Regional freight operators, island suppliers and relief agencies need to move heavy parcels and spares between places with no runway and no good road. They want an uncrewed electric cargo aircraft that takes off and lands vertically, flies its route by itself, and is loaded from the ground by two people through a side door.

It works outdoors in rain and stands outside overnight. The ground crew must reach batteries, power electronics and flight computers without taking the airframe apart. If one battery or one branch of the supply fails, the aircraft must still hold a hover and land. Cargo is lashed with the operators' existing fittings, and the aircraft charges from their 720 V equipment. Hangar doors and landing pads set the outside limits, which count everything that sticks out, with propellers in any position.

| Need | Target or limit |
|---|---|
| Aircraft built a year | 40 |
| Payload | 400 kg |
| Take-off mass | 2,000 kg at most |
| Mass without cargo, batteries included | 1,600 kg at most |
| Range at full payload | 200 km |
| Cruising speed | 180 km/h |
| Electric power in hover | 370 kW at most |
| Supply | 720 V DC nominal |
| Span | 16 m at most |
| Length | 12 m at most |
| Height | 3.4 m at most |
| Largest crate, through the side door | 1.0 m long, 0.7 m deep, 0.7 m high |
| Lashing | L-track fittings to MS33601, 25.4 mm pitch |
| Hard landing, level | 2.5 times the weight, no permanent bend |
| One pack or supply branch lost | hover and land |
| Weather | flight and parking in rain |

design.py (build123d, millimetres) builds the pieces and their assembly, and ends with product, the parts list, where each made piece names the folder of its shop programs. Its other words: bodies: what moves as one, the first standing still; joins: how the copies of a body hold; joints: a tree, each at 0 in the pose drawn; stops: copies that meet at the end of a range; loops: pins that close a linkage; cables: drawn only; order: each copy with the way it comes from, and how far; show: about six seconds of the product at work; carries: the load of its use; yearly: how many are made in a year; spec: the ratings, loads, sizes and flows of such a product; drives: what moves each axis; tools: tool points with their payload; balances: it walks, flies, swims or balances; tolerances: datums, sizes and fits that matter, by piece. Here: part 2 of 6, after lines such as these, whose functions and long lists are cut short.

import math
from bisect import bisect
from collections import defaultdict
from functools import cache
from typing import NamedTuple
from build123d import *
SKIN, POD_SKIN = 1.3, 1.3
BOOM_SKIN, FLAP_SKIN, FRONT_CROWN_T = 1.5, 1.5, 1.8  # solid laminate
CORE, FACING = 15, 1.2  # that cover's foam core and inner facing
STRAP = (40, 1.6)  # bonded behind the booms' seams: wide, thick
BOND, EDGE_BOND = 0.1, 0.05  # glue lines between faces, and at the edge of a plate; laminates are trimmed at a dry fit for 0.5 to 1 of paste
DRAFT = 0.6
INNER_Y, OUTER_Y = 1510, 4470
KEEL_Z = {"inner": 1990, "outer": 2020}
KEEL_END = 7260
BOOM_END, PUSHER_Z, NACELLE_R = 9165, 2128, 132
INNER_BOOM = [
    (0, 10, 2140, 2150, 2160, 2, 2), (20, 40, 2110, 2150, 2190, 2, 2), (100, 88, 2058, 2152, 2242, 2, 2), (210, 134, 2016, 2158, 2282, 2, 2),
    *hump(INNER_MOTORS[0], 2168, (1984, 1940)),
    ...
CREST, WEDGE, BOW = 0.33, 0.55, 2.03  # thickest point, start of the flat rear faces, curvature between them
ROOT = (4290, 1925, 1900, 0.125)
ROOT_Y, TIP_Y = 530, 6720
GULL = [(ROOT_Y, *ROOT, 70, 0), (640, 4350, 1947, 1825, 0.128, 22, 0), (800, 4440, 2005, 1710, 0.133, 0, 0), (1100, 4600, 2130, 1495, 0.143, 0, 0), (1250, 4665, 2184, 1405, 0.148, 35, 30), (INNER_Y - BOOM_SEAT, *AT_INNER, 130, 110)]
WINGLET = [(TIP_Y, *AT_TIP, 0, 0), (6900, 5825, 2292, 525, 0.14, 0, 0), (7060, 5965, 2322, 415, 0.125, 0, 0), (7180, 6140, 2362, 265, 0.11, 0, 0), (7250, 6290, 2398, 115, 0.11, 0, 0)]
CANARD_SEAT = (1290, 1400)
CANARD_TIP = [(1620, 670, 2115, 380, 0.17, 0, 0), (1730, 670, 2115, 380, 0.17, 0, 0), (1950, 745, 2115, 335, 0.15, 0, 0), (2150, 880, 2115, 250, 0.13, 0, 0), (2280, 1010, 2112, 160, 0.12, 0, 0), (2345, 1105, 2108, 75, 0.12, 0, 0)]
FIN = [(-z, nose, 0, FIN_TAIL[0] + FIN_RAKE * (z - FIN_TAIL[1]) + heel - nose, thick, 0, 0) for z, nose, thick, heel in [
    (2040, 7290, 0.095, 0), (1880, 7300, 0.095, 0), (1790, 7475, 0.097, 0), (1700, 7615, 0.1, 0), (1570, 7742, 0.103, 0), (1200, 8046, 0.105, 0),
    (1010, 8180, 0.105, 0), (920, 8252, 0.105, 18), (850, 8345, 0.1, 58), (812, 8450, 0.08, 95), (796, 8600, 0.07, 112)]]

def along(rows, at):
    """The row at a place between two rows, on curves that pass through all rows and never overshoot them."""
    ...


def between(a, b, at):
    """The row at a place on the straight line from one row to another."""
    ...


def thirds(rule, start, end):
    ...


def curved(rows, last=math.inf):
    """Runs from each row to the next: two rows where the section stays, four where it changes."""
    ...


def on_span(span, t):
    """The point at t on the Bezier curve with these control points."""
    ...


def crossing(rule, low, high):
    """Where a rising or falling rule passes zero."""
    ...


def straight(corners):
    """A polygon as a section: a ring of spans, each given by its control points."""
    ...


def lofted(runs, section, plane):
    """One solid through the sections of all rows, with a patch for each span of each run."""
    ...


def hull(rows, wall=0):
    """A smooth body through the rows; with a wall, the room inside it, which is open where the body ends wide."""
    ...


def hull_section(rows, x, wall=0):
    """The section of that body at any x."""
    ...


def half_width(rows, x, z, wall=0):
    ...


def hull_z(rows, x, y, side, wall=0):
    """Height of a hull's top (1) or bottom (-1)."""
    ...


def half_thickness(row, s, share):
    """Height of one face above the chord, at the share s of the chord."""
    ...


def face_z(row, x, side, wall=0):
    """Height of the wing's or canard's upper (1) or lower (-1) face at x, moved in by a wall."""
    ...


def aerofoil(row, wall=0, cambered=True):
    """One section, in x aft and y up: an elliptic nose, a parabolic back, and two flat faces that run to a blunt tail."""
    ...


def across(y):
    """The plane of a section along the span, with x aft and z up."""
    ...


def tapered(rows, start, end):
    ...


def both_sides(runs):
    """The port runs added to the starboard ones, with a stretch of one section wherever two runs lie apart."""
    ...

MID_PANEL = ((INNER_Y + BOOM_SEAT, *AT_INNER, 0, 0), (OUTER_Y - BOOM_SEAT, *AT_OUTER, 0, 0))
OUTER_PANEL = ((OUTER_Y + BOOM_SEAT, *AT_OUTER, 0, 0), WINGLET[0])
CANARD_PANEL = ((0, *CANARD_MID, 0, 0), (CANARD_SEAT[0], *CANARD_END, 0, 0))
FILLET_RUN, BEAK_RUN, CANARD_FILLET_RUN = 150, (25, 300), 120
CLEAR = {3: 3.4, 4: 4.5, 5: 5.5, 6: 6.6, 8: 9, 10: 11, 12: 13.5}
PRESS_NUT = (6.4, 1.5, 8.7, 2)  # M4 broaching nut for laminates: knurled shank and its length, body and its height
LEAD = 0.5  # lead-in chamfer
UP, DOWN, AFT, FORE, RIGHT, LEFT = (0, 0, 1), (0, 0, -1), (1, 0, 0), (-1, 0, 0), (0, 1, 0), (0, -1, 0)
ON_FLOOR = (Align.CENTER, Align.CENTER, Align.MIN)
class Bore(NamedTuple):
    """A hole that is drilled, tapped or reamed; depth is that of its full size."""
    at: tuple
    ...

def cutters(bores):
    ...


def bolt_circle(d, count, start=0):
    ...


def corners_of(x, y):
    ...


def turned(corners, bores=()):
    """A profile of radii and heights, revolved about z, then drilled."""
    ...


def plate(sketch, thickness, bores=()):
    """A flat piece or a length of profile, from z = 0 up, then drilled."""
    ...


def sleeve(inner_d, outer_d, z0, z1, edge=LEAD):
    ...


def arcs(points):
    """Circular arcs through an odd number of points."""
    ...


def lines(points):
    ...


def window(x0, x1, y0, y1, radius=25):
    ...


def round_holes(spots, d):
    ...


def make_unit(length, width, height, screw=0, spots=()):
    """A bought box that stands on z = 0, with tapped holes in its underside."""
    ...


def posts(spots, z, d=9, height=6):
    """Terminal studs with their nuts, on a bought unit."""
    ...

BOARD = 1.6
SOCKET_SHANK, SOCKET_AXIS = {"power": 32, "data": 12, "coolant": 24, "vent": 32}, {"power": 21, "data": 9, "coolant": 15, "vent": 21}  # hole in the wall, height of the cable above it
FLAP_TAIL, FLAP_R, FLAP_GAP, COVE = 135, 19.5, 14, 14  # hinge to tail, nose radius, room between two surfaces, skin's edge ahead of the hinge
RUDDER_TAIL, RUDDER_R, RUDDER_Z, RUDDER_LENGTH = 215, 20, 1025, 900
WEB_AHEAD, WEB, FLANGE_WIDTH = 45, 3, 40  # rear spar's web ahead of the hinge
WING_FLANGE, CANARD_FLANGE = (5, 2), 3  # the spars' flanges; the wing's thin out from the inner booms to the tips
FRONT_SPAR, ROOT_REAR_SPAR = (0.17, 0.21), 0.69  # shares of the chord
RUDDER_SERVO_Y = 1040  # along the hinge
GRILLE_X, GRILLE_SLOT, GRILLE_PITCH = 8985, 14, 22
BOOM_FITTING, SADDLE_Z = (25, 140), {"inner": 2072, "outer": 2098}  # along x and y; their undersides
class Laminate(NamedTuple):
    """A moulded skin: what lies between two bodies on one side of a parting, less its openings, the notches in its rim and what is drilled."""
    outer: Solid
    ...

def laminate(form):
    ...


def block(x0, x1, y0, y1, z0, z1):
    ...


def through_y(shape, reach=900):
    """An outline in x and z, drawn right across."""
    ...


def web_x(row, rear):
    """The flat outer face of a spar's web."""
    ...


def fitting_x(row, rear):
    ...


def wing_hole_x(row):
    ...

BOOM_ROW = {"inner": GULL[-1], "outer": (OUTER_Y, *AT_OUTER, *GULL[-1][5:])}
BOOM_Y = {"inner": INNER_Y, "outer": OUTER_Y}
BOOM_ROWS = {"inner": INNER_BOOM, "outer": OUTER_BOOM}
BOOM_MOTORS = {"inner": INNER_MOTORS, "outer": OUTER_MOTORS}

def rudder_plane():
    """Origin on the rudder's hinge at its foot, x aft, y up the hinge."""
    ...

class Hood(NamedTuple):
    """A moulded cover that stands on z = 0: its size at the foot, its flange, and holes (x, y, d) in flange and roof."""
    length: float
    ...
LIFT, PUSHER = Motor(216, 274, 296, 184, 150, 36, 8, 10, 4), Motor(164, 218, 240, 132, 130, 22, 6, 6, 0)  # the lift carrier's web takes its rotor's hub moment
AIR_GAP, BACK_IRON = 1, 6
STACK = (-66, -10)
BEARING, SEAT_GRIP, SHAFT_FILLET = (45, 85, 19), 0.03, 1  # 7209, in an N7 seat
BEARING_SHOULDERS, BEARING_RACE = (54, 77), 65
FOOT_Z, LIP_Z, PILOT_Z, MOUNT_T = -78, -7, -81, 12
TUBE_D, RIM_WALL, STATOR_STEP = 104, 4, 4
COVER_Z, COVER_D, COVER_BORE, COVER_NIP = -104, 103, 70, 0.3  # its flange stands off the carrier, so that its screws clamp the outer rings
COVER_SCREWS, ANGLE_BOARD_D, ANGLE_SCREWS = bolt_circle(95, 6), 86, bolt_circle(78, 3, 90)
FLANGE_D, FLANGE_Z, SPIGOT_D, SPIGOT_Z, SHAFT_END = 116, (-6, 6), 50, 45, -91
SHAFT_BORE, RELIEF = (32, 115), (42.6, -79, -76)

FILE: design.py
NUT = (65, 10, 1.5)  # KM 9: outside, height, pitch
MAGNET, HOLDER, HOLDER_SPIGOT = (8, 3), (16, 10.5), (12, 8)  # the aluminium holder keeps the magnet 7.5 clear of the steel shaft
LEDGE, LEDGE_T, RING_SCREW_IN = 11, 10, 6  # the magnet ring's flange, and its screws from the bell's rim
COMBS, COMB_FIN, COMB_PITCH, COMB_BACK, COMB_Z = {LIFT: (9, 32), PUSHER: (6, 18)}, 1.5, 6.5, 2, (-63, -8)  # fins and their depth
VANE, VANE_R, VANE_RING = 6, 138, 68
ROTOR_CIRCLE = 101.6  # 4 in propeller flange
LIGHT_CIRCLE, LIGHT_HOLE = 88, 20  # lightening holes between the rotor's bolts, in the shaft's flange, the bell and the hub block
DISC_Z, BACK_PLATE_Z, BOSS_Z, BOSS_D, BACK_PLATE_D = 14, 22, 26, 120, 256
CAP_T, CAP_FLAT, CAP_BEND, CAP_ANGLE, CAP_SKIRT, CAP_HOLE = 1.5, 140, 30, 35, 17, SPIGOT_D + 0.5
HUB_H, HUB_D, HUB_BLOCK_D, BLADE_SKIN, CLAMP = 40, 160, 130, 1.5, (124, 6)
MOTOR_BAY, MOUNT_WIDTH, MOUNT_SCREW_Y, DOWEL_Y, DOWEL = 212, 212, 50, 80, (8, 20)
VENT_CIRCLE, VENT_HOLE = 204, 32  # in the pusher's mount
NACELLE_SCREWS, TAIL_SCREWS = bolt_circle(2, 8, 22.5), bolt_circle(190, 4, 22.5)  # that mount to a boom's skin, or to the pod's tail frame
SPINNER_R, SPINNER_WALL, SPINNER_RIM = 131, 2.85, 4
SPINNER = [(2, SPINNER_R + 0.2), (34, SPINNER_R - 0.25), (130, 112), (250, 66), (362, 5)]  # z, radius
SPINNER_SCREWS = bolt_circle(2, 4, 45)


def rotor_bolts(motor):
    return bolt_circle(ROTOR_CIRCLE, motor.bolts)


def light_holes(motor):
    return bolt_circle(LIGHT_CIRCLE, motor.bolts, 180 / motor.bolts)


def carrier_profile(motor):
    """Outside from the pilot up, then inside from the top down."""
    seat, step, tube, bore, lip = motor.bore / 2 - BOND / 2, motor.bore / 2 + STATOR_STEP, TUBE_D / 2, (BEARING[1] - SEAT_GRIP) / 2, BEARING_SHOULDERS[1] / 2
    outside = [(tube - LEAD, PILOT_Z), (tube, PILOT_Z + LEAD), (tube, FOOT_Z), (step, FOOT_Z), (step, STACK[0]), (seat, STACK[0]), (seat, LIP_Z - LEAD), (seat - LEAD, LIP_Z)]
    return outside, [(lip, LIP_Z), (lip, STACK[1]), (bore, STACK[1]), (bore, PILOT_Z + LEAD), (bore + LEAD, PILOT_Z)]


def carrier_bores():
    return [Bore((x, y, PILOT_Z), UP, 4, 14, "tap", True) for x, y in COVER_SCREWS]


def web_z(motor):
    return FOOT_Z + motor.web


def air_windows(motor):
    return bolt_circle(motor.window_circle, 8, 22.5)


@cache
def make_carrier(motor):
    """Bearing tube, web and stator seat in one."""
    outside, inside = carrier_profile(motor)
    with BuildPart() as carrier:
        add(turned(outside + inside, carrier_bores()))
        with BuildSketch(Plane.XY.offset(web_z(motor))):
            Circle(motor.bore / 2 - RIM_WALL)
            Circle(TUBE_D / 2, mode=Mode.SUBTRACT)
        extrude(amount=-web_z(motor), mode=Mode.SUBTRACT)
        if motor.web_fillet:
            fillet(carrier.faces(Select.LAST).sort_by(Axis.Z)[0].edges(), motor.web_fillet)
        for spots, d in ((bolt_circle(motor.mount_circle, 8), CLEAR[8]), (air_windows(motor), motor.window_d)):
            with Locations(*spots):
                Hole(d / 2)
    return carrier.part


def comb_section(motor):
    """Fins on a back that is curved to the inside of the stator's seat, about the motor's axis."""
    (count, depth), r = COMBS[motor], motor.bore / 2 - RIM_WALL - BOND / 2
    flanks = [COMB_PITCH * (k - (count - 1) / 2) + way * COMB_FIN / 2 for k in range(count) for way in (-1, 1)]
    root = lambda y: math.sqrt((r - COMB_BACK) ** 2 - y**2)
    fins = [corner for a, b in zip(flanks[::2], flanks[1::2]) for tip in [max(root((a + b) / 2) - depth, 2.6 * max(-a, b))] for corner in ((root(a), a), (tip, a), (tip, b), (root(b), b))]
    return fins[1:-1] + [(math.sqrt(r**2 - y**2), y) for y in (flanks[-1] * (1 - k / 7) for k in range(15))]


@cache
def make_comb(motor):
    """One stands over each air window, bonded with heat-conducting epoxy."""
    return plate(Face(Wire.make_polygon(comb_section(motor))), COMB_Z[1] - COMB_Z[0])


@cache
def make_vanes():
    """Between a lift motor's bell and its cap; they draw the cooling air up through the combs."""
    with BuildSketch() as shape:
        Circle(VANE_RING)
        with PolarLocations(VANE_R / 2, 8):
            Rectangle(VANE_R, VANE)
        Circle(BOSS_D / 2 + BOND, mode=Mode.SUBTRACT)
    return plate(shape.sketch, BOSS_Z - DISC_Z)


def ring_screws(motor):
    return bolt_circle(motor.ring_d - 2 * (BACK_IRON + RING_SCREW_IN), 8, 22.5 * (motor is LIFT))


@cache
def make_stator(motor):
    """Wound and potted: a yoke, and 36 teeth with their coils."""
    with BuildPart() as stator:
        with BuildSketch(Plane.XY.offset(STACK[0])):
            Circle(motor.stator_d / 2)
            Circle(motor.bore / 2, mode=Mode.SUBTRACT)
            with PolarLocations(motor.stator_d / 2, 36):
                Rectangle(36, 2.5, mode=Mode.SUBTRACT)
        extrude(amount=STACK[1] - STACK[0])
    return stator.part


@cache
def make_magnet_ring(motor):
    """Its mouth is centred by the bell's rim, which is screwed down on its flange."""
    inner, iron, outer, seat = motor.stator_d / 2 + AIR_GAP, motor.ring_d / 2 - BACK_IRON, motor.ring_d / 2, FLANGE_Z[1]
    flange = [(iron, seat), (iron - LEDGE, seat), (iron - LEDGE, seat - LEDGE_T), (inner + 1, seat - LEDGE_T), (inner + 1, STACK[1])]
    return turned([(inner, STACK[0]), (outer, STACK[0]), (outer, DISC_Z), (iron, DISC_Z), *flange, (inner, STACK[1])], [Bore((x, y, seat), DOWN, 5, LEDGE_T) for x, y in ring_screws(motor)])


def bell_profile(motor):
    """Outside from the underside up, then the bore; the pusher's also carries the spinner."""
    rim, boss, bore, low = motor.ring_d / 2 - BACK_IRON - BOND / 2, BOSS_D / 2, SPIGOT_D / 2, FLANGE_Z[1]
    back_plate = [(BACK_PLATE_D / 2, DISC_Z), (BACK_PLATE_D / 2, BACK_PLATE_Z), (boss, BACK_PLATE_Z)] if motor is PUSHER else [(boss, DISC_Z)]
    return [(rim - LEAD, low), (rim, low + LEAD), (rim, DISC_Z), *back_plate, (boss, BOSS_Z - LEAD), (boss - LEAD, BOSS_Z)], [(bore, BOSS_Z), (bore, low + LEAD), (bore + LEAD, low)]


def bell_holes(motor):
    """For the rotor's bolts, the magnet ring's screws, the cooling air and lightness."""
    windows = bolt_circle((BOSS_D + motor.ring_d) / 2 - BACK_IRON - 2, 8, 22.5), 50 if motor is LIFT else 36
    return (rotor_bolts(motor), CLEAR[8]), (ring_screws(motor), CLEAR[5]), windows, (light_holes(motor), LIGHT_HOLE)


def bell_bores(motor):
    r, z = BACK_PLATE_D / 2, (DISC_Z + BACK_PLATE_Z) / 2
    return [Bore((r * x, r * y, z), (-x, -y, 0), 4, 10, "tap", True) for x, y in SPINNER_SCREWS if motor is PUSHER]


@cache
def make_bell(motor):
    outside, inside = bell_profile(motor)
    with BuildPart() as bell:
        add(turned(outside + inside, bell_bores(motor)))
        for spots, d in bell_holes(motor):
            with Locations(*spots):
                Hole(d / 2)
    return bell.part


def shaft_profile():
    """Outside from the threaded end up, with the thread's relief."""
    journal, shoulder, flange, spigot, (relief, r0, r1) = BEARING[0] / 2, BEARING_SHOULDERS[0] / 2, FLANGE_D / 2, SPIGOT_D / 2 - 0.02, RELIEF
    return [(journal - 1.2, SHAFT_END), (journal, SHAFT_END + 1.2), (journal, r0), (relief / 2, r0), (relief / 2, r1), (journal, r1), (journal, STACK[1]), (shoulder, STACK[1]), (shoulder, FLANGE_Z[0]),
            (flange, FLANGE_Z[0]), (flange, FLANGE_Z[1]), (spigot, FLANGE_Z[1]), (spigot, SPIGOT_Z - 1), (spigot - 1, SPIGOT_Z)]


def shaft_bores(motor):
    sizes = (rotor_bolts(motor), 8, "tap"), (light_holes(motor), LIGHT_HOLE, "drill")
    return [Bore((x, y, FLANGE_Z[1]), DOWN, d, FLANGE_Z[1] - FLANGE_Z[0], work) for spots, d, work in sizes for x, y in spots]


SHAFT_HOLLOWS = [Bore((0, 0, SPIGOT_Z), DOWN, *SHAFT_BORE), Bore((0, 0, SHAFT_END), UP, HOLDER_SPIGOT[0], HOLDER_SPIGOT[1] + 1, blind=True)]


@cache
def make_shaft(motor):
    """Hollow down to the lower bearing and solid at its thread, with a fillet behind the upper bearing."""
    with BuildPart() as shaft:
        add(turned([(0, SHAFT_END), *shaft_profile(), (0, SPIGOT_Z)], SHAFT_HOLLOWS + shaft_bores(motor)))
        fillet(shaft.edges().filter_by(GeomType.CIRCLE).filter_by_position(Axis.Z, STACK[1] - 0.1, STACK[1] + 0.1).sort_by(SortBy.RADIUS)[0], SHAFT_FILLET)
    return shaft.part


def holder_profile():
    """Outside from the magnet's end up; z = 0 is the shaft's end."""
    head, spigot = HOLDER[0] / 2, HOLDER_SPIGOT[0] / 2 - 0.02
    return [(head, -HOLDER[1]), (head, 0), (spigot, 0), (spigot, HOLDER_SPIGOT[1] - LEAD), (spigot - LEAD, HOLDER_SPIGOT[1])]


MAGNET_POCKET = Bore((0, 0, -HOLDER[1]), UP, MAGNET[0] + BOND, MAGNET[1], blind=True)


@cache
def make_magnet_holder():
    return turned([(0, -HOLDER[1]), *holder_profile(), (0, HOLDER_SPIGOT[1])], [MAGNET_POCKET])


SPACER_H = STACK[1] - FOOT_Z - 2 * BEARING[2]  # the two spacers are ground as a pair, so the matched bearings keep their preload
INNER_SPACER, OUTER_SPACER = (BEARING[0] + 0.1, BEARING_SHOULDERS[0], SPACER_H), (BEARING_SHOULDERS[1], BEARING[1] - 0.1, SPACER_H)


@cache
def make_locknut():
    with BuildPart() as nut:
        add(turned(sleeve(BEARING[0], NUT[0], 0, NUT[1])))
        with PolarLocations(NUT[0] / 2, 4):
            Box(5, 6, 3 * NUT[1], mode=Mode.SUBTRACT)
    return nut.part


def cover_profile():
    """Outside from below, with the spigot that holds the outer rings against the carrier's lip."""
    outer, spigot, lip, bore = COVER_D / 2, BEARING[1] / 2 - 0.05, BEARING_SHOULDERS[1] / 2, COVER_BORE / 2
    flange = PILOT_Z - COVER_NIP
    return [(outer - LEAD, COVER_Z), (outer, COVER_Z + LEAD), (outer, flange), (spigot, flange), (spigot, FOOT_Z - LEAD), (spigot - LEAD, FOOT_Z)], [(lip, FOOT_Z), (lip, PILOT_Z), (bore, PILOT_Z), (bore, COVER_Z)]


def cover_bores():
    return [Bore((x, y, COVER_Z), UP, CLEAR[4], PILOT_Z - COVER_NIP - COVER_Z) for x, y in COVER_SCREWS] + [Bore((x, y, COVER_Z), UP, 3, 8, "tap", True) for x, y in ANGLE_SCREWS]


@cache
def make_bearing_cover():
    return turned(sum(cover_profile(), []), cover_bores())


@cache
def make_angle_board():
    """Its sensor chip looks at the magnet under the shaft's end; it closes the bearing cover."""
    with BuildPart() as board:
        with BuildSketch():
            Circle(ANGLE_BOARD_D / 2)
            round_holes(ANGLE_SCREWS, 3.2)
        extrude(amount=BOARD)
    return board.part


def mount_bores(motor):
    bores = [Bore((x, y, MOUNT_T), DOWN, 8, MOUNT_T, "tap") for x, y in bolt_circle(motor.mount_circle, 8)]
    if motor is LIFT:
        return bores + end_bores(MOTOR_BAY)
    r = NACELLE_R - BOOM_SKIN
    return bores + [Bore((r * x, r * y, MOUNT_T / 2), (-x, -y, 0), 4, 10, "tap", True) for x, y in NACELLE_SCREWS] + [Bore((x, y, MOUNT_T), DOWN, 5, MOUNT_T, "tap") for x, y in TAIL_SCREWS]


def end_bores(half_length):
    """In the two edges of a plate that is bonded between two frames: screws draw it up, and dowels take its load."""
    sizes = ((MOUNT_SCREW_Y, 6, 18, "tap"), (DOWEL_Y, DOWEL[0], 20, "ream"))
    return [Bore((u, v, MOUNT_T / 2), (-u / half_length, 0, 0), d, depth, work, True) for y, d, depth, work in sizes for u, v in corners_of(half_length, y)]


@cache
def make_mount(motor):
    with BuildSketch() as shape:
        if motor is LIFT:
            Rectangle(2 * MOTOR_BAY, MOUNT_WIDTH)
            window(115, MOTOR_BAY - 30, -62, 62)
            window(30 - MOTOR_BAY, -115, -62, 62)
            round_holes(air_windows(motor), motor.window_d - 6)
        else:
            add(frame_outline(INNER_BOOM, BOOM_END + FOOT_Z - MOUNT_T, MOUNT_T).moved(Pos(0, -PUSHER_Z)))
            round_holes(bolt_circle(VENT_CIRCLE, 8), VENT_HOLE)
            with PolarLocations(motor.window_circle / 2 - 10, 8, 22.5):  # under the carrier's air windows
                SlotCenterToCenter(20, motor.window_d, mode=Mode.SUBTRACT)
        Circle(TUBE_D / 2 + 0.1, mode=Mode.SUBTRACT)
    return plate(shape.sketch, MOUNT_T, mount_bores(motor))


def cap_line(out=0):
    """The cap's inside, or its outside, from the middle: end of the flat, middle and end of the bend, edge."""
    turn = math.radians(CAP_ANGLE)
    bend = [(CAP_FLAT + (CAP_BEND + out) * math.sin(a), CAP_BEND - (CAP_BEND + out) * math.cos(a)) for a in (0, turn / 2, turn)]
    return [*bend, (bend[-1][0] + CAP_SKIRT * math.cos(turn), bend[-1][1] + CAP_SKIRT * math.sin(turn))]


def cap_bores():
    return [Bore((x, y, 0), DOWN, CLEAR[8], CAP_T) for x, y in rotor_bolts(LIFT)]

@cache
def make_cap():
    """The bright dish that keeps the rain out and lets the cooling air leave under its edge; drawn hollow side up."""
    inside, outside, hole = cap_line(), cap_line(CAP_T), CAP_HOLE / 2
    with BuildPart() as cap:
        with BuildSketch(Plane.XZ):
            with BuildLine():
                add(arcs(inside[:3]) + arcs(outside[:3]))
                Polyline(inside[2], inside[3], outside[3], outside[2])
                Polyline(inside[0], (hole, 0), (hole, -CAP_T), outside[0])
            make_face()
        revolve(axis=Axis.Z)
        add(cutters(cap_bores()), mode=Mode.SUBTRACT)
    return cap.part


# Blades: radius, nose, rise, chord, thickness / chord, pitch. A pusher's noses lean forward, which is down its shaft.
BLADES = {
    LIFT: [(90, -62, 0, 128, 0.22, 0), (330, -74, 10, 198, 0.13, 20), (850, -62, 38, 178, 0.08, 14), (1375, -22, 66, 100, 0.05, 10)],
    PUSHER: [(135, -50, 0, 104, 0.27, 0), (300, -56, 0, 128, 0.2, -38), (600, -56, 0, 140, 0.09, -25), (875, -14, 0, 72, 0.06, -18)],
}
BLADE_ROOT, SOLID_TIP = 30, {LIFT: 1250, PUSHER: 780}
SOLID_ROOT, BLADE_SPAR = {LIFT: 215, PUSHER: 240}, {LIFT: (0.28, 0.38), PUSHER: (0.26, 0.42)}  # hub and roots are solid laminate, which runs on as a spar between these shares of the chord


def blade_runs(motor, last=math.inf):
    rows = [(BLADE_ROOT, *BLADES[motor][0][1:]), *BLADES[motor]]
    return curved([(*row[:5], math.tan(math.radians(row[5]))) for row in rows], last)


def pitched(row, section):
    return [[(x, z + row[2] - x * row[5]) for x, z in span] for span in section]


def rotor_form(motor, side):
    """The upper or lower shell of a two-blade rotor, about the middle of its hub; the blades lie along y."""
    def spar(row):
        front, rear = (row[1] + share * row[3] for share in BLADE_SPAR[motor])
        return pitched(row, straight([(front + 1, -20 * side), (rear - 1, -20 * side), (rear + 1, 20 * side), (front - 1, 20 * side)]))

    def body(wall):
        blade = lofted(blade_runs(motor, SOLID_TIP[motor] if wall else math.inf), lambda row: pitched(row, aerofoil((*row[:5], 0, 0), wall, cambered=False)), across)
        r, h = HUB_BLOCK_D / 2 + 3.5 if wall else HUB_D / 2, HUB_H / 2 - wall
        hub = turned([(0, -1), (r, -1), (r - 3, h), (0, h)]).solid().moved(Rot(0, 90 - 90 * side, 45))
        if not wall:
            return hub.fuse(blade, blade.moved(Rot(0, 0, 180)))
        root = Pos(0, SOLID_ROOT[motor]) * Rot(-5 * side, 0, 0) * block(-200, 200, -300, 0, -200, 200)
        rooms = blade.cut(root).cut(lofted(blade_runs(motor), spar, across)).solids()
        return Compound([hub, *rooms, *(room.moved(Rot(0, 0, 180)) for room in rooms)])

    runs = blade_runs(motor)
    runs += [[runs[-1][-1], (runs[-1][-1][0] + 80, *runs[-1][-1][1:])]]
    runs = [[(-r[0], *r[1:5], -r[5]) for r in run[::-1]] for run in runs[:0:-1]] + [[(-runs[0][-1][0], *runs[0][-1][1:]), runs[0][-1]]] + runs[1:]
    parting = lambda row: straight([*pitched(row, [[(-250, side * BOND / 2), (250, side * BOND / 2)]])[0], (250, side * 400), (-250, side * 400)])
    holes = [Solid.make_cylinder(d / 2, 60, Plane((x, y, -30))) for spots, d in ((rotor_bolts(motor), CLEAR[8]), ([(0, 0)] * (side < 0), SPIGOT_D + 0.5)) for x, y in spots]
    return Laminate(body(0), body(BLADE_SKIN), lofted(runs, parting, across), (0, 0, side), tuple(holes))


@cache
def make_rotor_shell(motor, side):
    return laminate(rotor_form(motor, side))


HUB_BLOCK = (SPIGOT_D, HUB_BLOCK_D, HUB_H - 2 * (BLADE_SKIN + BOND))


def hub_bores(motor):
    return [Bore((x, y, HUB_BLOCK[2]), DOWN, d, HUB_BLOCK[2]) for spots, d in ((rotor_bolts(motor), CLEAR[8]), (light_holes(motor), LIGHT_HOLE)) for x, y in spots]


@cache
def make_hub_block(motor):
    return turned(sleeve(*HUB_BLOCK[:2], 0, HUB_BLOCK[2]), hub_bores(motor))


@cache
def make_clamp_plate(motor):
    with BuildSketch() as shape:
        Circle(CLAMP[0] / 2)
        round_holes(rotor_bolts(motor), CLEAR[8])
    return plate(shape.sketch, CLAMP[1])


def spinner_bores():
    z = (DISC_Z + BACK_PLATE_Z) / 2
    return [Bore((135 * x, 135 * y, z), (-x, -y, 0), CLEAR[4], 10) for x, y in SPINNER_SCREWS]


def spinner_form():
    body = lambda wall: Rot(0, -90, 0) * hull([(z, r, -r, 0, r, 2, 2) for z, r in SPINNER], wall)
    top = BOSS_Z + HUB_H
    return Laminate(body(0), body(SPINNER_WALL), block(-200, 200, -200, 200, SPINNER_RIM, 500), UP, notches=(through_y(Wire.make_polygon([(-60, 0), (60, 0), (57, top), (-57, top)])),), bores=spinner_bores())


@cache
def make_spinner():
    return laminate(spinner_form())


# ---------------------------------------------------------------- inverters; z points from the heat sink to the electronics

SINK = (250, 124, 10)  # between its frames, across, base
FINS, FIN_SIZE, FIN_PITCH = 14, (1.8, 32), 9
FAN, FAN_PITCH = (80, 38), 71.5  # 80 mm frame fan
SINK_Z, SINK_SCREW_Y = 2130, 36
MODULE, MODULE_X, MODULE_EAR, MODULE_SCREW_X = (107, 62, 17), 36, 6, 46.5  # EconoPACK 2 holes
DRIVER, DRIVER_SCREWS, DRIVER_PLUGS = (78, 70), ((-33, -24), (33, 24)), {"bus": (-16, -27), "angle": (12, -27)}
FAN_Z, FAN_SCREWS = -SINK[2] - FIN_SIZE[1], corners_of(FAN_PITCH / 2, FAN_PITCH / 2)
CAPACITOR, CAPACITOR_X, CAPACITOR_POSTS = (62, 96, 40), -56, [(14, 10), (-14, 10)]
PHASE_POSTS, LINK_POSTS, POST_Z = [(x, 43) for x in (-24, 0, 24)], [(-28, -43), (-4, -43)], 10  # on the power module, beside the driver board
INVERTER_SCREWS = corners_of(110, 48)
INVERTER_SOCKETS = {"supply": ("power", -60, 30), "phases": ("power", 60, -2), "bus": ("data", -60, -36), "angle": ("data", 60, -36)}
INVERTER_HOOD = Hood(204, 112, 70, (232, 120), (*((x, y, CLEAR[4]) for x, y in INVERTER_SCREWS), *((x, y, SOCKET_SHANK[kind]) for kind, x, y in INVERTER_SOCKETS.values())))


def sink_section():
    """Corners in y and z."""
    _, width, base = SINK
    thick, height = FIN_SIZE
    fins = [(FIN_PITCH * (k - (FINS - 1) / 2) + dy * thick / 2, -base - dz * height) for k in range(FINS) for dy, dz in ((-1, 0), (-1, 1), (1, 1), (1, 0))]
    return [(width / 2, 0), (-width / 2, 0), (-width / 2, -base), *fins, (width / 2, -base)]


def sink_bores():
    ends = [Bore((x, y, -SINK[2] / 2), (-2 * x / SINK[0], 0, 0), 5, 13, "tap", True) for x, y in corners_of(SINK[0] / 2, SINK_SCREW_Y)]
    fan = [Bore((MODULE_X + x, y, -SINK[2]), UP, 4, 6.2, "tap", True) for x, y in FAN_SCREWS]
    return ends + fan + [Bore((x, y, 0), DOWN, d, SINK[2], "tap") for spots, d in ((INVERTER_SCREWS, 4), ([(MODULE_X + way * MODULE_SCREW_X, 0) for way in (-1, 1)], 5)) for x, y in spots]


@cache
def make_heat_sink():
    with BuildPart() as sink:
        with BuildSketch(Plane.YZ):
            Polygon(*sink_section(), align=None)
        extrude(amount=SINK[0] / 2, both=True)
        add(cutters(sink_bores()), mode=Mode.SUBTRACT)
    return sink.part


@cache
def make_fan():
    """Frame, struts and hub; it blows up, toward z = 0."""
    side, height = FAN
    with BuildPart() as fan:
        with BuildSketch():
            RectangleRounded(side, side, 4)
            Circle(side / 2 - 2, mode=Mode.SUBTRACT)
            round_holes(FAN_SCREWS, CLEAR[4])
            Circle(18)
        extrude(amount=-height)
        with BuildSketch():
            Rectangle(side - 2, 4)
            Rectangle(4, side - 2)
        extrude(amount=-4)
    return fan.part


@cache
def make_power_module():
    with BuildPart() as module:
        Box(*MODULE[:2], MODULE_EAR, align=ON_FLOOR)
        Box(DRIVER[0], *MODULE[1:], align=ON_FLOOR)
        for x, y in PHASE_POSTS + LINK_POSTS:
            with Locations((x, y / 2, 4)):
                Box(16, abs(y) + 14, POST_Z - 4, align=ON_FLOOR)
        posts(PHASE_POSTS + LINK_POSTS, POST_Z)
        with Locations((-MODULE_SCREW_X, 0), (MODULE_SCREW_X, 0)):
            Hole(CLEAR[5] / 2)
        add(cutters([Bore((x, y, MODULE[2]), DOWN, 3, 9) for x, y in DRIVER_SCREWS]), mode=Mode.SUBTRACT)
    return module.part


@cache
def make_capacitor():
    with BuildPart() as capacitor:
        add(make_unit(*CAPACITOR))
        posts(CAPACITOR_POSTS, CAPACITOR[2])
    return capacitor.part


# ---------------------------------------------------------------- control surfaces; x aft, y along the hinge, z up

SURFACES = {"flap": (FLAP_R, FLAP_TAIL), "rudder": (RUDDER_R, RUDDER_TAIL)}
NEUTRAL, DROOP, FLAP_UP, RUDDER_TRAVEL = 6, 35, 25, 25  # camber line below level; the surfaces hang fully down in hover
RIB_T, RUDDER_RIB_T, HINGE_D = 6, 12, {"flap": 8, "rudder": 16}
BUSH_WALL, BUSH_FLANGE = 1, 0.8
BRACKET = (44, 4, 12, 30)  # foot across, foot thick, ear thick, height
HORN = (44, 3, 8, 38, 60)  # foot across, foot thick, ear thick, ear high, length
ARM, ARM_BIAS, SERVO_AHEAD, SERVO_FACE = 48, 11, 170, 12  # arm and horn stand square at this droop
SERVO, SERVO_OVERHANG = (120, 56, 70), 28  # long, thick, along its shaft
SERVO_SCREWS = [(SERVO_OVERHANG - SERVO[0] / 2 + x, y) for x, y in corners_of(48, 17)]
ROD_END = (12.7, 9, 18, 6.75, 30, 10)  # M6: ball, ball wide, head, head wide, reach, barrel
PUSHROD = 134


def flat_angle(kind):
    """Slope of the flat faces."""
    r, tail = SURFACES[kind]
    return crossing(lambda a: tail * math.sin(a) + FLAP_SKIN * math.cos(a) - r, 0, 1)


def surface_section(kind, wall=0):
    r, slope = SURFACES[kind][0] - wall, flat_angle(kind)
    edge = FLAP_SKIN if not wall else 0.3
    tangent, tail = (r * math.sin(slope), r * math.cos(slope)), (r - edge * math.cos(slope)) / math.sin(slope)
    return Face(Wire(arcs([tangent, (-r, 0), (tangent[0], -tangent[1])]) + lines([(tangent[0], -tangent[1]), (tail, -edge), (tail, edge), tangent])))


def surface_form(kind, length):
    """One half skin, the same above and below."""
    prism = lambda wall, reach: Solid.extrude(across(-reach) * surface_section(kind, wall), (0, 2 * reach, 0))
    return Laminate(prism(0, length / 2), prism(FLAP_SKIN, length / 2 + 5), block(-100, 400, -length, length, BOND / 2, 200), UP)


@cache
def make_surface_skin(kind, length):
    return laminate(surface_form(kind, length))


def surface_rib_bores(kind):
    if kind == "flap":
        return [Bore((0, 0, RIB_T), DOWN, HINGE_D[kind] + 2 * BUSH_WALL, RIB_T, "ream")]
    return [Bore((0, 0, RUDDER_RIB_T), DOWN, HINGE_D[kind], RUDDER_RIB_T, "ream"), Bore((0, RUDDER_R, RUDDER_RIB_T / 2), LEFT, CROSS_PIN[0], 2 * RUDDER_R, "ream")]


@cache
def make_surface_rib(kind):
    with BuildSketch() as shape:
        add(surface_section(kind, FLAP_SKIN + BOND))
        Rectangle(1.4 * SURFACES[kind][1], 100, mode=Mode.INTERSECT)
    return plate(shape.sketch, RIB_T if kind == "flap" else RUDDER_RIB_T, surface_rib_bores(kind))


@cache
def make_bush(kind):
    bore, outer = HINGE_D[kind] / 2 + 0.025, HINGE_D[kind] / 2 + BUSH_WALL
    return turned([(bore, -RIB_T), (outer - 0.3, -RIB_T), (outer, 0.3 - RIB_T), (outer, 0), (outer + 2.5, 0), (outer + 2.5, BUSH_FLANGE), (bore, BUSH_FLANGE)])


def tee(across_foot, foot, ear, height):
    """An extruded T that stands on y = 0."""
    return [(-across_foot / 2, 0), (across_foot / 2, 0), (across_foot / 2, foot), (ear / 2, foot), (ear / 2, height), (-ear / 2, height), (-ear / 2, foot), (-across_foot / 2, foot)]


BRACKET_REACH, BRACKET_SCREW_Z, SET_SCREW = WEB_AHEAD + 11, (-8, 10), (4, 6)
BRACKET_SECTION = tee(*BRACKET[:3], BRACKET_REACH)
BRACKET_BORES = [Bore((BRACKET[2] / 2, WEB_AHEAD - BOND, BRACKET[3] / 2), FORE, HINGE_D["flap"] + 0.05, BRACKET[2], "ream"), Bore((0, BRACKET_REACH, BRACKET[3] / 2), LEFT, SET_SCREW[0], 9, "tap"),
                 *(Bore((0, y, BRACKET[3] / 2 + z), into, CLEAR[4], BRACKET_REACH / 2 + 1) for z in BRACKET_SCREW_Z for y, into in ((0, RIGHT), (BRACKET_REACH, LEFT)))]


@cache
def make_hinge_bracket():
    return plate(Face(Wire.make_polygon(BRACKET_SECTION)), BRACKET[3], BRACKET_BORES)


HORN_SECTION, HORN_PIN, HORN_BEVEL = tee(*HORN[:4]), 9, 40
HORN_LEAN = math.radians(ARM_BIAS) - flat_angle("flap")
HORN_BORES = [Bore((HORN[2] / 2, ARM * math.cos(HORN_LEAN) - FLAP_R - BOND, HORN_PIN), FORE, 6, HORN[2], "tap")]


@cache
def make_horn():
    with BuildPart() as horn:
        add(plate(Face(Wire.make_polygon(HORN_SECTION)), HORN[4], HORN_BORES))
        split(bisect_by=Plane((0, 0, HORN[4]), z_dir=(0, math.tan(math.radians(HORN_BEVEL)), 1)), keep=Keep.BOTTOM)
    return horn.part


@cache
def make_servo_case():
    """Its output face is z = 0; it is screwed down by its back."""
    with BuildPart() as case:
        with BuildSketch():
            with Locations((SERVO_OVERHANG - SERVO[0] / 2, 0)):
                RectangleRounded(*SERVO[:2], 8)
        extrude(amount=-SERVO[2])
        add(cutters([Bore((0, 0, 0), DOWN, 20.1, 12), *(Bore((x, y, -SERVO[2]), UP, 5, 12) for x, y in SERVO_SCREWS)]), mode=Mode.SUBTRACT)
    return case.part


ARM_Z = (SERVO_FACE - HORN[2] - 0.5, SERVO_FACE - 0.5)


@cache
def make_servo_arm():
    with BuildPart() as output:
        with Locations((0, 0, -11.9)):
            Cylinder(10, 11.9 + ARM_Z[0], align=ON_FLOOR)
        with BuildSketch(Plane.XY.offset(ARM_Z[0])):
            Circle(14)
            SlotCenterPoint((ARM / 2, 0), (ARM, 0), 18)
            round_holes([(ARM, 0)], 6)
        extrude(amount=HORN[2])
    return output.part


HUB_REACH, CROSS_PIN = 26, (6, 32, 15)  # the rudder servo's fork; its pin: across, long, from the case


@cache
def make_servo_hub():
    """A fork, so that the servo leaves sideways once its pin is out."""
    with BuildPart() as output:
        add(turned([(0, -11.9), (10, -11.9), (10, 0.5), (CROSS_PIN[1] / 2, 0.5), (CROSS_PIN[1] / 2, HUB_REACH), (0, HUB_REACH)]))
        with Locations((0, 0, 4)):
            Box(HINGE_D["rudder"] + 0.1, 2 * CROSS_PIN[1], HUB_REACH, align=ON_FLOOR, mode=Mode.SUBTRACT)
        add(cutters([Bore((-CROSS_PIN[1] / 2, 0, CROSS_PIN[2]), AFT, *CROSS_PIN[:2])]), mode=Mode.SUBTRACT)
    return output.part


TORQUE_ROD_Y, RUDDER_RIB_Y = -18, (RUDDER_RIB_T / 2, RUDDER_LENGTH / 2, RUDDER_LENGTH - RUDDER_RIB_T / 2)
TORQUE_ROD = RUDDER_SERVO_Y - 5 - TORQUE_ROD_Y
TORQUE_ROD_BORES = [Bore((-way[0] * HINGE_D["rudder"] / 2, -way[1] * HINGE_D["rudder"] / 2, y - TORQUE_ROD_Y), way, CROSS_PIN[0], HINGE_D["rudder"], "ream")
                    for y, way in ((RUDDER_SERVO_Y - CROSS_PIN[2], AFT), *((y, RIGHT) for y in RUDDER_RIB_Y))]


@cache
def make_rod(d, length, bores=()):
    with BuildSketch() as section:
        Circle(d / 2)
    return plate(section.sketch, length, bores)


@cache
def make_rod_end():
    """Head about z, barrel along +x."""
    ball, _, head, wide, reach, barrel = ROD_END
    with BuildPart() as housing:
        Cylinder(head / 2, wide)
        with BuildSketch(Plane.YZ.offset(head / 2 - 1.5)):
            Rectangle(barrel - 2, wide - 1)
        extrude(amount=5)
        with BuildSketch(Plane.YZ.offset(head / 2 + 3)):
            Circle(barrel / 2)
        extrude(amount=reach - head / 2 - 3)
        Sphere(ball / 2 + 0.03, mode=Mode.SUBTRACT)
        add(cutters([Bore((reach, 0, 0), FORE, 6, 15)]), mode=Mode.SUBTRACT)
    return housing.part


@cache
def make_rod_end_ball():
    with BuildPart() as ball:
        Sphere(ROD_END[0] / 2)
        Box(20, 20, ROD_END[1], mode=Mode.INTERSECT)
        Hole(3.025)
    return ball.part


# ---------------------------------------------------------------- frames of the booms

FRAME_T, FRAME_FLANGE, FLANGE_WALL = 3, 26, 2
CABLE_WINDOW, AIR_WINDOW = (70, 35, 2082), (70, 2152, 2186)  # half width, sill above the keel, top; half width, from, to
TONGUE, TONGUE_X, TONGUE_Z, TONGUE_BOLTS = (90, 24, 450), 790, 2106, corners_of(28, 65)
SHELF_END, SHELF_WIDTH = 1080, 200
SADDLE_T, SADDLE_BOLT_Y, SADDLE_SPAN = 8, 45, {"inner": (4486, 6260), "outer": (4936, 6360)}
SADDLE_BEAM_Y, SADDLE_BEAM_T, FITTING_SCREWS = 92, 4, (-22, 0, 22)  # the beams' inner faces and thickness; y of the screws through a spar's web
RIM_DRIFT = 0.9  # a leaning rim's middle moves this far for each degree


def motor_frames(kind, k):
    x = BOOM_MOTORS[kind][k][0]
    return x - MOTOR_BAY - FRAME_T, x + MOTOR_BAY


# Where each heat sink begins: one for each lift motor, then the pusher's
SINK_X = {
    "inner": [SHELF_END + FRAME_T, motor_frames("inner", 1)[0] - SINK[0], 6860, SADDLE_SPAN["inner"][1] + FRAME_T],
    "outer": [motor_frames("outer", 0)[1] + FRAME_T, motor_frames("outer", 1)[0] - SINK[0]],
}
FRAMES = {kind: sorted({*(x for k in range(len(BOOM_MOTORS[kind])) for x in motor_frames(kind, k)), *(x + dx for x in SINK_X[kind] for dx in (-FRAME_T, SINK[0])),
                        SADDLE_SPAN[kind][0] - FRAME_T, SADDLE_SPAN[kind][1], *[2100, 8213] * (kind == "inner")}) for kind in BOOM_Y}
# The straps run from frame to frame, past the motors' bays and the wing
BAYS = {kind: sorted([*(motor_frames(kind, k) for k in range(len(motors))), (SADDLE_SPAN[kind][0] - FRAME_T, SADDLE_SPAN[kind][1]), *[(GRILLE_X - 30, None)] * (kind == "inner")]) for kind, motors in BOOM_MOTORS.items()}
TOP_STRAP_X = {kind: [(a[1] + FRAME_T + 1, b[0] - 1) for a, b in zip(bays, bays[1:])] for kind, bays in BAYS.items()}
KEEL_STRAP_X = {"inner": (TOP_STRAP_X["inner"][0][0], KEEL_END - 10), "outer": (TOP_STRAP_X["outer"][0][0], TOP_STRAP_X["outer"][-1][1])}
# Where the skin tapers all round, the frame has a flange, turned toward the wide side
FLANGED = {motor_frames("inner", 0)[0]: 1, motor_frames("inner", 2)[1]: -1, motor_frames("outer", 0)[0]: 1, motor_frames("outer", 1)[1]: -1}


def motor_place(motor, y=0, hand=1):
    x, rim, lean = motor
    return Pos(x, hand * y, rim) * Rot(-hand * lean, 0, 0) * Pos(0, hand * lean * RIM_DRIFT)


def frame_outline(rows, x, thickness, wall=BOOM_SKIN):
    """The largest flat plate that stands inside a hull, in y and z."""
    faces = [hull_section(rows, x + dx, wall + EDGE_BOND)[:2] for dx in (0, thickness)]
    mid = along(rows, x)[3]

    def reach(spans, angle):
        span = spans[angle > math.atan2(spans[1][0][1] - mid, spans[1][0][0])]
        y, z = on_span(span, crossing(lambda t: math.atan2(on_span(span, t)[1] - mid, on_span(span, t)[0]) - angle + 1e-9 * angle, 0, 1))
        return math.hypot(y, z - mid)

    side = [(r * math.cos(a), mid + r * math.sin(a)) for a in (math.pi * (k / 32 - 0.5) for k in range(33)) for r in [min(reach(spans, a) for spans in faces)]]
    return Face(Wire(arcs(side + [(-y, z) for y, z in side[-2::-1]])))


def plate_spots(kind, x, y):
    """Where the screws or dowels at y in the edges of motor mounts and canard shelf meet this frame, on either boom."""
    motors = [motor for k, motor in enumerate(BOOM_MOTORS[kind]) if x in motor_frames(kind, k)]
    spots = {(round(p.Y, 6), round(p.Z, 6)) for motor in motors for hand in (1, -1) for way in (1, -1) for p in [(motor_place(motor, 0, hand) * Pos(0, way * y, FOOT_Z - MOUNT_T / 2)).position]}
    return sorted(spots) + [(way * y, TONGUE_Z - MOUNT_T / 2) for way in (1, -1) if kind == "inner" and x in (SHELF_START - FRAME_T, SHELF_END)]


def frame_bores(kind, k):
    return [Bore((y, z, FRAME_T), DOWN, DOWEL[0], FRAME_T, "ream") for y, z in plate_spots(kind, FRAMES[kind][k], DOWEL_Y)]


def frame_openings(kind, x):
    """Cable and air windows, and the holes for whatever is screwed to this frame, on either boom."""
    motors = [motor for k, motor in enumerate(BOOM_MOTORS[kind]) if x in motor_frames(kind, k)]
    screws = {(y, z, 6) for y, z in plate_spots(kind, x, MOUNT_SCREW_Y)}
    if any(x in (start - FRAME_T, start + SINK[0]) for start in SINK_X[kind]):
        screws |= {(way * SINK_SCREW_Y, SINK_Z + SINK[2] / 2, 5) for way in (1, -1)}
    at_canard = kind == "inner" and x == motor_frames(kind, 0)[1]
    with BuildSketch() as openings:
        for half, z0, z1 in ((CABLE_WINDOW[0], along(BOOM_ROWS[kind], x)[2] + CABLE_WINDOW[1], CABLE_WINDOW[2]), (*AIR_WINDOW[:2], AIR_WINDOW[2] + 26 * (not motors))):
            with Locations((0, (z0 + z1) / 2)):
                RectangleRounded(2 * half, z1 - z0, 16)
        for y, z, d in sorted(screws):
            with Locations((y, z)):
                Circle(CLEAR[d] / 2)
        if at_canard:
            with Locations((-156, 2130), (156, 2130)):
                RectangleRounded(100, 110, 5)
    return openings.sketch


def flanged_frame_form(rows, skin, x, way, web, depth, openings, top=3000):
    """The web's outer face is at x, and the flange runs from it along way."""
    body = lambda start, end, wall: lofted([thirds(lambda at: (at,), *sorted((x + way * start, x + way * end)))], lambda row: hull_section(rows, row[0], wall), Plane.YZ.offset)
    windows = tuple(Solid.extrude_taper(Plane.YZ.offset(x + way * (web + 1)) * face, (-way * (web + 2), 0, 0), -DRAFT) for face in openings.faces() if face.area > 100)
    bores = [Bore((x, face.center().X, face.center().Y), (way, 0, 0), round(face.bounding_box().size.X, 1), web) for face in openings.faces() if face.area <= 100]
    return Laminate(body(0, depth + 1, skin + BOND), body(web, depth + 2, skin + BOND + FLANGE_WALL), block(x - way * 200, x + way * depth, -900, 900, 0, top), (-way, 0, 0), windows, bores=bores)


def boom_frame_form(kind, k):
    x = FRAMES[kind][k]
    form = flanged_frame_form(BOOM_ROWS[kind], BOOM_SKIN, x + FRAME_T * (FLANGED[x] < 0), FLANGED[x], FRAME_T, FRAME_FLANGE, frame_openings(kind, x))
    dowels = [Bore((x + FRAME_T * (FLANGED[x] < 0), y, z), (FLANGED[x], 0, 0), DOWEL[0], FRAME_T, "ream") for y, z in plate_spots(kind, x, DOWEL_Y)]
    return form._replace(bores=form.bores + dowels)


@cache
def make_boom_frame(kind, k):
    x = FRAMES[kind][k]
    if x in FLANGED:
        return laminate(boom_frame_form(kind, k))
    with BuildSketch() as shape:
        add(frame_outline(BOOM_ROWS[kind], x, FRAME_T))
        add(frame_openings(kind, x), mode=Mode.SUBTRACT)
        if KEEL_STRAP_X[kind][0] < x < KEEL_STRAP_X[kind][1]:
            band = Face.make_rect(500, STRAP[0] + 2, Plane((0, KEEL_Z[kind], 0)))
            add(band.cut(frame_outline(BOOM_ROWS[kind], x, FRAME_T, BOOM_SKIN + BOND + STRAP[1])), mode=Mode.SUBTRACT)
        if any(start < x < end for start, end in TOP_STRAP_X[kind]):
            with Locations((0, min(hull_z(BOOM_ROWS[kind], x + dx, STRAP[0] / 2, 1, BOOM_SKIN + BOND + STRAP[1]) for dx in (0, FRAME_T)) - 0.5)):
                Rectangle(300, 50, align=(Align.CENTER, Align.MIN), mode=Mode.SUBTRACT)
    return plate(shape.sketch, FRAME_T, frame_bores(kind, k))


GUIDE_T, GUIDE_Y, GUIDE_BEND, GUIDE_GAP = 0.8, 74, 12, 1  # its upright clears the hatch; its gap to the fan, and the one to the skin, which sealant fills
GUIDE_Z = SINK_Z - FAN_Z + FAN[1] + GUIDE_GAP
TAB, TAB_BEND, DECK_TAB, UPRIGHT_TAB = 12, 1, (-35, 35), (1925, 2180)  # bonded to the frames: high, inner radius, reach in y and in z
GUIDE_HALF = SINK[0] / 2 - BOND - TAB_BEND - GUIDE_T
GUIDE_HOLES, GUIDE_NOTCH = (FAN[0] - 4, 10), (8, 14)  # over the fan and the heads of its screws; round the heads of a motor mount's screws


def guide_middle(k):
    return SINK_X["inner"][k] + SINK[0] / 2


def guide_edges(k):
    """Where the deck meets the boom's far side, in x and y, and where the upright meets the keel, in x and z; x from the bay's middle."""
    spots, wall = [GUIDE_HALF * n / 2 for n in range(-2, 3)], BOOM_SKIN + GUIDE_GAP
    return ([(x, -half_width(INNER_BOOM, guide_middle(k) + x, GUIDE_Z + GUIDE_T, wall)) for x in spots],
            [(x, hull_z(INNER_BOOM, guide_middle(k) + x, GUIDE_Y + GUIDE_T, -1, wall)) for x in spots])


def guide_deck(k):
    """Its flat part, in plan."""
    with BuildSketch() as deck:
        Polygon(*guide_edges(k)[0], (GUIDE_HALF, GUIDE_Y - GUIDE_BEND), (-GUIDE_HALF, GUIDE_Y - GUIDE_BEND), align=None)
        round_holes([(MODULE_X, 0)], GUIDE_HOLES[0])
        round_holes([(MODULE_X + x, y) for x, y in FAN_SCREWS], GUIDE_HOLES[1])
        for y, _ in plate_spots("inner", SINK_X["inner"][k] + SINK[0], MOUNT_SCREW_Y):
            with Locations((GUIDE_HALF, y)):
                Rectangle(2 * GUIDE_NOTCH[0], GUIDE_NOTCH[1], mode=Mode.SUBTRACT)
    return deck.sketch


def guide_bend(radius, leg=0):
    """The section of a square bend that leaves the origin along x and turns toward y; the sheet lies outside it."""
    with BuildSketch() as bend:
        with Locations((0, radius)):
            Circle(radius + GUIDE_T)
            Circle(radius, mode=Mode.SUBTRACT)
            Rectangle(radius + GUIDE_T, radius + GUIDE_T, align=(Align.MIN, Align.MAX), mode=Mode.INTERSECT)
        if leg:
            with Locations((radius, radius)):
                Rectangle(GUIDE_T, leg - radius, align=Align.MIN)
    return bend.sketch


@cache
def make_air_guide(k):
    """Parts an inner boom's bay from frame to frame, so that the fan draws only from the keel's intakes, up the boom's side and over the deck; the inverter still drops out of its hatch."""
    knee = GUIDE_Z - GUIDE_BEND
    with BuildPart() as guide:
        extrude(Plane.XY.offset(GUIDE_Z) * guide_deck(k), GUIDE_T, dir=UP)
        extrude(Plane((0, GUIDE_Y - GUIDE_BEND, GUIDE_Z), x_dir=RIGHT, z_dir=FORE) * guide_bend(GUIDE_BEND), GUIDE_HALF, both=True)
        with BuildSketch(across(GUIDE_Y)):
            Polygon(*guide_edges(k)[1], (GUIDE_HALF, knee), (-GUIDE_HALF, knee), align=None)
        extrude(amount=GUIDE_T, dir=RIGHT)
        for way in (1, -1):
            for (start, end), at, out in ((DECK_TAB, (sum(DECK_TAB) / 2, GUIDE_Z + GUIDE_T), UP), (UPRIGHT_TAB, (GUIDE_Y + GUIDE_T, sum(UPRIGHT_TAB) / 2), RIGHT)):
                root = Plane((way * GUIDE_HALF, *at), x_dir=(way, 0, 0), z_dir=Vector(way, 0, 0).cross(Vector(out)))
                extrude(root * guide_bend(TAB_BEND, TAB), (end - start) / 2, both=True)
    return guide.part


def saddle_bolts(kind):
    return [(fitting_x(BOOM_ROW[kind], rear), way * SADDLE_BOLT_Y) for rear in (False, True) for way in (1, -1)]


@cache
def make_saddle_plate(kind):
    """Bonded between the boom's sides under the wing; four bolts pass up through it."""
    row, (x0, x1) = BOOM_ROW[kind], SADDLE_SPAN[kind]
    front, rear, middle = fitting_x(row, False), fitting_x(row, True), wing_hole_x(row)
    with BuildSketch() as shape:
        with Locations(((x0 + x1) / 2, 0)):
            Rectangle(x1 - x0 - 2 * BOND, 2 * half_width(BOOM_ROWS[kind], middle, SADDLE_Z[kind] - SADDLE_T, BOOM_SKIN + BOND))
        for start, end in ((x0 + 50, front - 70), (front + 70, middle + 60), (rear + 70, x1 + 50)):
            window(start, end, -90, 90, 40)
        round_holes(saddle_bolts(kind), CLEAR[12])
        round_holes([(junction_x(kind) + x, y) for x, y in JUNCTION_SCREWS], PRESS_NUT[0])
    return plate(shape.sketch, SADDLE_T)


@cache
def make_saddle_beam(kind):
    """One of two longerons that stand on the keel and carry the boom's bending past the wing, in x and z."""
    (x0, x1), top = SADDLE_SPAN[kind], SADDLE_Z[kind] - SADDLE_T - BOND
    foot = hull_z(BOOM_ROWS[kind], junction_x(kind), SADDLE_BEAM_Y + SADDLE_BEAM_T, -1, BOOM_SKIN + BOND)
    with BuildSketch() as shape:
        with Locations(((x0 + x1) / 2, (foot + top) / 2)):
            Rectangle(x1 - x0 - 2 * BOND, top - foot)
        loaded = [fitting_x(BOOM_ROW[kind], rear) for rear in (False, True)] + [hatch_x(kind)[-1] + dx for dx in (0, SINK[0])]
        round_holes([(x, (foot + top) / 2) for x in range(x0 + 90, x1 - 80, 130) if all(abs(x - at) > 70 for at in loaded)], 10 * round(0.045 * (top - foot)))
    return plate(shape.sketch, SADDLE_BEAM_T)


@cache
def make_saddle_frame(kind):
    """Holds the two beams apart, at each end of the junction block's hatch."""
    x, top = junction_x(kind), SADDLE_Z[kind] - SADDLE_T - BOND
    with BuildSketch() as shape:
        add(frame_outline(BOOM_ROWS[kind], x, FRAME_T))
        with Locations((0, top)):
            Rectangle(2 * (SADDLE_BEAM_Y - BOND), 400, align=(Align.CENTER, Align.MAX), mode=Mode.INTERSECT)
        window(-CABLE_WINDOW[0], CABLE_WINDOW[0], along(BOOM_ROWS[kind], x)[2] + CABLE_WINDOW[1], top + 50, 16)
    return plate(shape.sketch, FRAME_T)


JUNCTION, JUNCTION_SCREWS, NOSE_JUNCTION = (90, 150, 56), ((0, -55), (0, 55)), (90, 180, 56)
WAY_PITCH, WAY_COLLAR = 22, (16, 3)  # of the junction blocks' keyed sockets


def way_grid(columns, rows):
    return [(WAY_PITCH * (k - (columns - 1) / 2), WAY_PITCH * (row - (rows - 1) / 2)) for row in range(rows) for k in range(columns)]


@cache
def make_junction(nose):
    """Sockets stand on both ends, and in the nose also on its face; a boom's is screwed through, from the hatch."""
    length, width, height = NOSE_JUNCTION if nose else JUNCTION
    ends = [Plane((way * length / 2, y, height / 2 + z), z_dir=(way, 0, 0)) for way in (1, -1) for y, z in way_grid(8 if nose else 6, 2)]
    with BuildPart() as junction:
        add(make_unit(length, width, height, 4 * nose, JUNCTION_SCREWS))
        with Locations(*(at.location for at in ends), *(Pos(x, y, height) for y, x in way_grid(8, 2) if nose)):
            Cylinder(WAY_COLLAR[0] / 2, WAY_COLLAR[1], align=ON_FLOOR)
        if not nose:
            with Locations(*JUNCTION_SCREWS):
                Hole(CLEAR[4] / 2)
    return junction.part


def junction_x(kind):
    return wing_hole_x(BOOM_ROW[kind]) + 170


def hatch_x(kind):
    """Where the bays over the keel's hatches begin: the inverters', then the junction block's."""
    return [*SINK_X[kind], junction_x(kind) - SINK[0] / 2 + 5]


def fitting_height(kind, rear):
    row = BOOM_ROW[kind]
    return math.floor(face_z(row, fitting_x(row, rear) + (1 if rear else -1) * BOOM_FITTING[0] / 2, 1, SKIN + 3)) - SADDLE_Z[kind]


def fitting_bores(kind, rear):
    z = mid_height(BOOM_ROW[kind], web_x(BOOM_ROW[kind], rear)) - SADDLE_Z[kind]
    return [Bore((0, way * SADDLE_BOLT_Y, 0), UP, 12, 28, "tap", True) for way in (1, -1)] + [Bore((BOOM_FITTING[0] / 2, y, z), FORE, 8, BOOM_FITTING[0], "tap") for y in FITTING_SCREWS]


@cache
def make_boom_fitting(kind, rear):
    with BuildSketch() as section:
        Rectangle(*BOOM_FITTING)
    return plate(section.sketch, fitting_height(kind, rear), fitting_bores(kind, rear))


SHELF_START = motor_frames("inner", 0)[1] + FRAME_T
SHELF_HALF = (SHELF_END - SHELF_START) / 2
TONGUE_BORES = [Bore((x, -TONGUE[1] / 2, TONGUE[2] / 2 + y), RIGHT, 10, TONGUE[1], "tap") for x, y in TONGUE_BOLTS]

@cache
def make_canard_shelf():
    x = TONGUE_X - SHELF_START - SHELF_HALF
    with BuildSketch() as shape:
        Rectangle(2 * SHELF_HALF, SHELF_WIDTH)
        window(x + 100, SHELF_HALF - 32, -40, 40)
        round_holes([(x + u, v) for u, v in TONGUE_BOLTS], CLEAR[10])
    return plate(shape.sketch, MOUNT_T, end_bores(SHELF_HALF))


@cache
def make_tongue():
    """Runs from the canard through the boom into the canard's tip."""
    with BuildSketch() as section:
        Rectangle(*TONGUE[:2])
    return plate(section.sketch, TONGUE[2], TONGUE_BORES)


# The fin's ribs lie square to the rudder's hinge: place along it, reach ahead of it
FIN_RIBS = {"lower": (-4 - RIB_T, 170), "upper": (RUDDER_LENGTH + 4, 170)}
FIN_RIB_BORES = [Bore((0, 0, RIB_T), DOWN, HINGE_D["rudder"] + 2 * BUSH_WALL, RIB_T, "ream")]


def fin_half(x, y):
    """Half the room inside the fin at a point of the rudder's plane."""
    p = rudder_plane().from_local_coords((x, y))
    row = along(FIN, -p.Z)
    full, high = half_thickness(row, CREST, 0.5), half_thickness(row, (p.X - row[1]) / row[3], 0.5)
    return high - (BOOM_SKIN + BOND) * (high / full if p.X < row[1] + CREST * row[3] else 1)


@cache
def make_fin_rib(name):
    y, ahead = FIN_RIBS[name]
    side = [(x, min(fin_half(x, y), fin_half(x, y + RIB_T))) for x in (-ahead + k * (ahead + 110) / 8 for k in range(9))]
    with BuildSketch() as shape:
        with BuildLine():
            add(arcs(side) + arcs([(x, -z) for x, z in side]))
            for x, z in (side[0], side[-1]):
                Line((x, z), (x, -z))
        make_face()
    return plate(shape.sketch, RIB_T, FIN_RIB_BORES)


@cache
def make_fin_spar():
    side = [(fin_half(-WEB_AHEAD, y), y) for y in (BOND - 4 + k * (RUDDER_LENGTH + 8 - 2 * BOND) / 24 for k in range(25))]
    with BuildSketch() as shape:
        Polygon(*side, *((-z, y) for z, y in side[::-1]), align=None)
    return plate(shape.sketch, RIB_T)


@cache
def make_rudder_shelf():
    """Carries the rudder's servo inside the boom."""
    def half(x):
        points = [rudder_plane().from_local_coords((x, RUDDER_SERVO_Y + SERVO[2] + dy)) for dy in (0, RIB_T)]
        return min(half_width(INNER_BOOM, p.X, p.Z, BOOM_SKIN + EDGE_BOND) for p in points)

    side = [(x, half(x)) for x in range(-200, 71, 45)]
    with BuildSketch() as shape:
        with BuildLine():
            add(arcs(side) + arcs([(x, -z) for x, z in side]))
            for x, z in (side[0], side[-1]):
                Line((x, z), (x, -z))
        make_face()
        round_holes(SERVO_SCREWS, CLEAR[5])
    return plate(shape.sketch, RIB_T)


# ---------------------------------------------------------------- spars and ribs

SPAR_END = 6700
SEAT_RIB, CANARD_RIBS, TIP_RIBS = 110, (1302, 1390), (1636, 1720)  # from a boom's middle; y
CLEAT = (50, 5, 80)  # leg, wall, length
CLEAT_SECTION = [(0, 0), (CLEAT[0], 0), CLEAT[:2], (CLEAT[1], CLEAT[1]), CLEAT[1::-1], (0, CLEAT[0])]
WING_RIBS, WING_RIB_T, RIB_LEAN = [2250, 2950, 3650, 6150, 6650], 4, 3.3
ROOT_RIB, GULL_RIB, GULL_LEAN = 520, 950, 20  # they take the kick of the wing's two bends
CORE_END, CORE_MARGIN, CORED = MID_PANEL[1][0], 10, CORE + FACING + 2 * BOND  # y; from the spars' flanges; what a rib gives up for core and facing
CANARD_RIB_T, CANARD_LANE = 12, 700  # its seat ribs; x of the cables that enter it


def wing_row(y):
    rows = [GULL[0], GULL[-1], *MID_PANEL, *OUTER_PANEL]
    if GULL[0][0] < y < GULL[-1][0] or y > TIP_Y:
        return along(GULL if y < TIP_Y else WINGLET, y)
    k = min(max(bisect([r[0] for r in rows], y), 1), len(rows) - 1)
    return between(rows[k - 1], rows[k], y) if y > ROOT_Y else (y, *GULL[0][1:])


def canard_row(y):
    return between(*CANARD_PANEL, min(y, CANARD_SEAT[0])) if y < INNER_Y else CANARD_TIP[0]


def flange_x(row, rear):
    return web_x(row, True) - FLANGE_WIDTH if rear else row[1] + FRONT_SPAR[1] * row[3]


def flange_t(row):
    if row[1] < ROOT[0]:
        return CANARD_FLANGE
    return between(*zip((MID_PANEL[0][0], SPAR_END), WING_FLANGE), max(abs(row[0]), MID_PANEL[0][0]))[1]


def flange_z(row, x, side, rear, below=0):
    """The flange's outer face runs straight from the web to its edge."""
    return between(*((at, face_z(row, at, side, SKIN + BOND)) for at in (web_x(row, rear), flange_x(row, rear))), x)[1] - side * below


def spar_runs(canard):
    if canard:
        return both_sides([tapered(CANARD_PANEL, BEAK_RUN[0], CANARD_SEAT[0]), [(y, *CANARD_PANEL[1][1:]) for y in CANARD_SEAT]])
    return both_sides([*curved(GULL), tapered(MID_PANEL, MID_PANEL[0][0], MID_PANEL[1][0]), tapered(OUTER_PANEL, OUTER_PANEL[0][0], SPAR_END)])


def spar_faces(row, rear):
    """The channel's outer and inner faces, each from the upper flange's edge round to the lower one's."""
    web, edge = web_x(row, rear), flange_x(row, rear)
    face = lambda x, below: [(at, flange_z(row, at, side, rear, below)) for at, side in ((edge, 1), (x, 1), (x, -1), (edge, -1))]
    return face(web, 0), face(web + (-WEB if rear else WEB), flange_t(row))


def bracket_places(line):
    """Along the hinge."""
    inner, outer = HINGE_LINES[line][2]
    return -FLAP_GAP / 2, inner + FLAP_GAP / 2, inner + outer + 1.5 * FLAP_GAP


def fitting_screws(rear):
    """On the outer face of a wing spar's web."""
    return [(x, hand * BOOM_Y[kind] + y, mid_height(row, x)) for kind, row in BOOM_ROW.items() for x in [web_x(row, rear)] for hand in (1, -1) for y in FITTING_SCREWS]
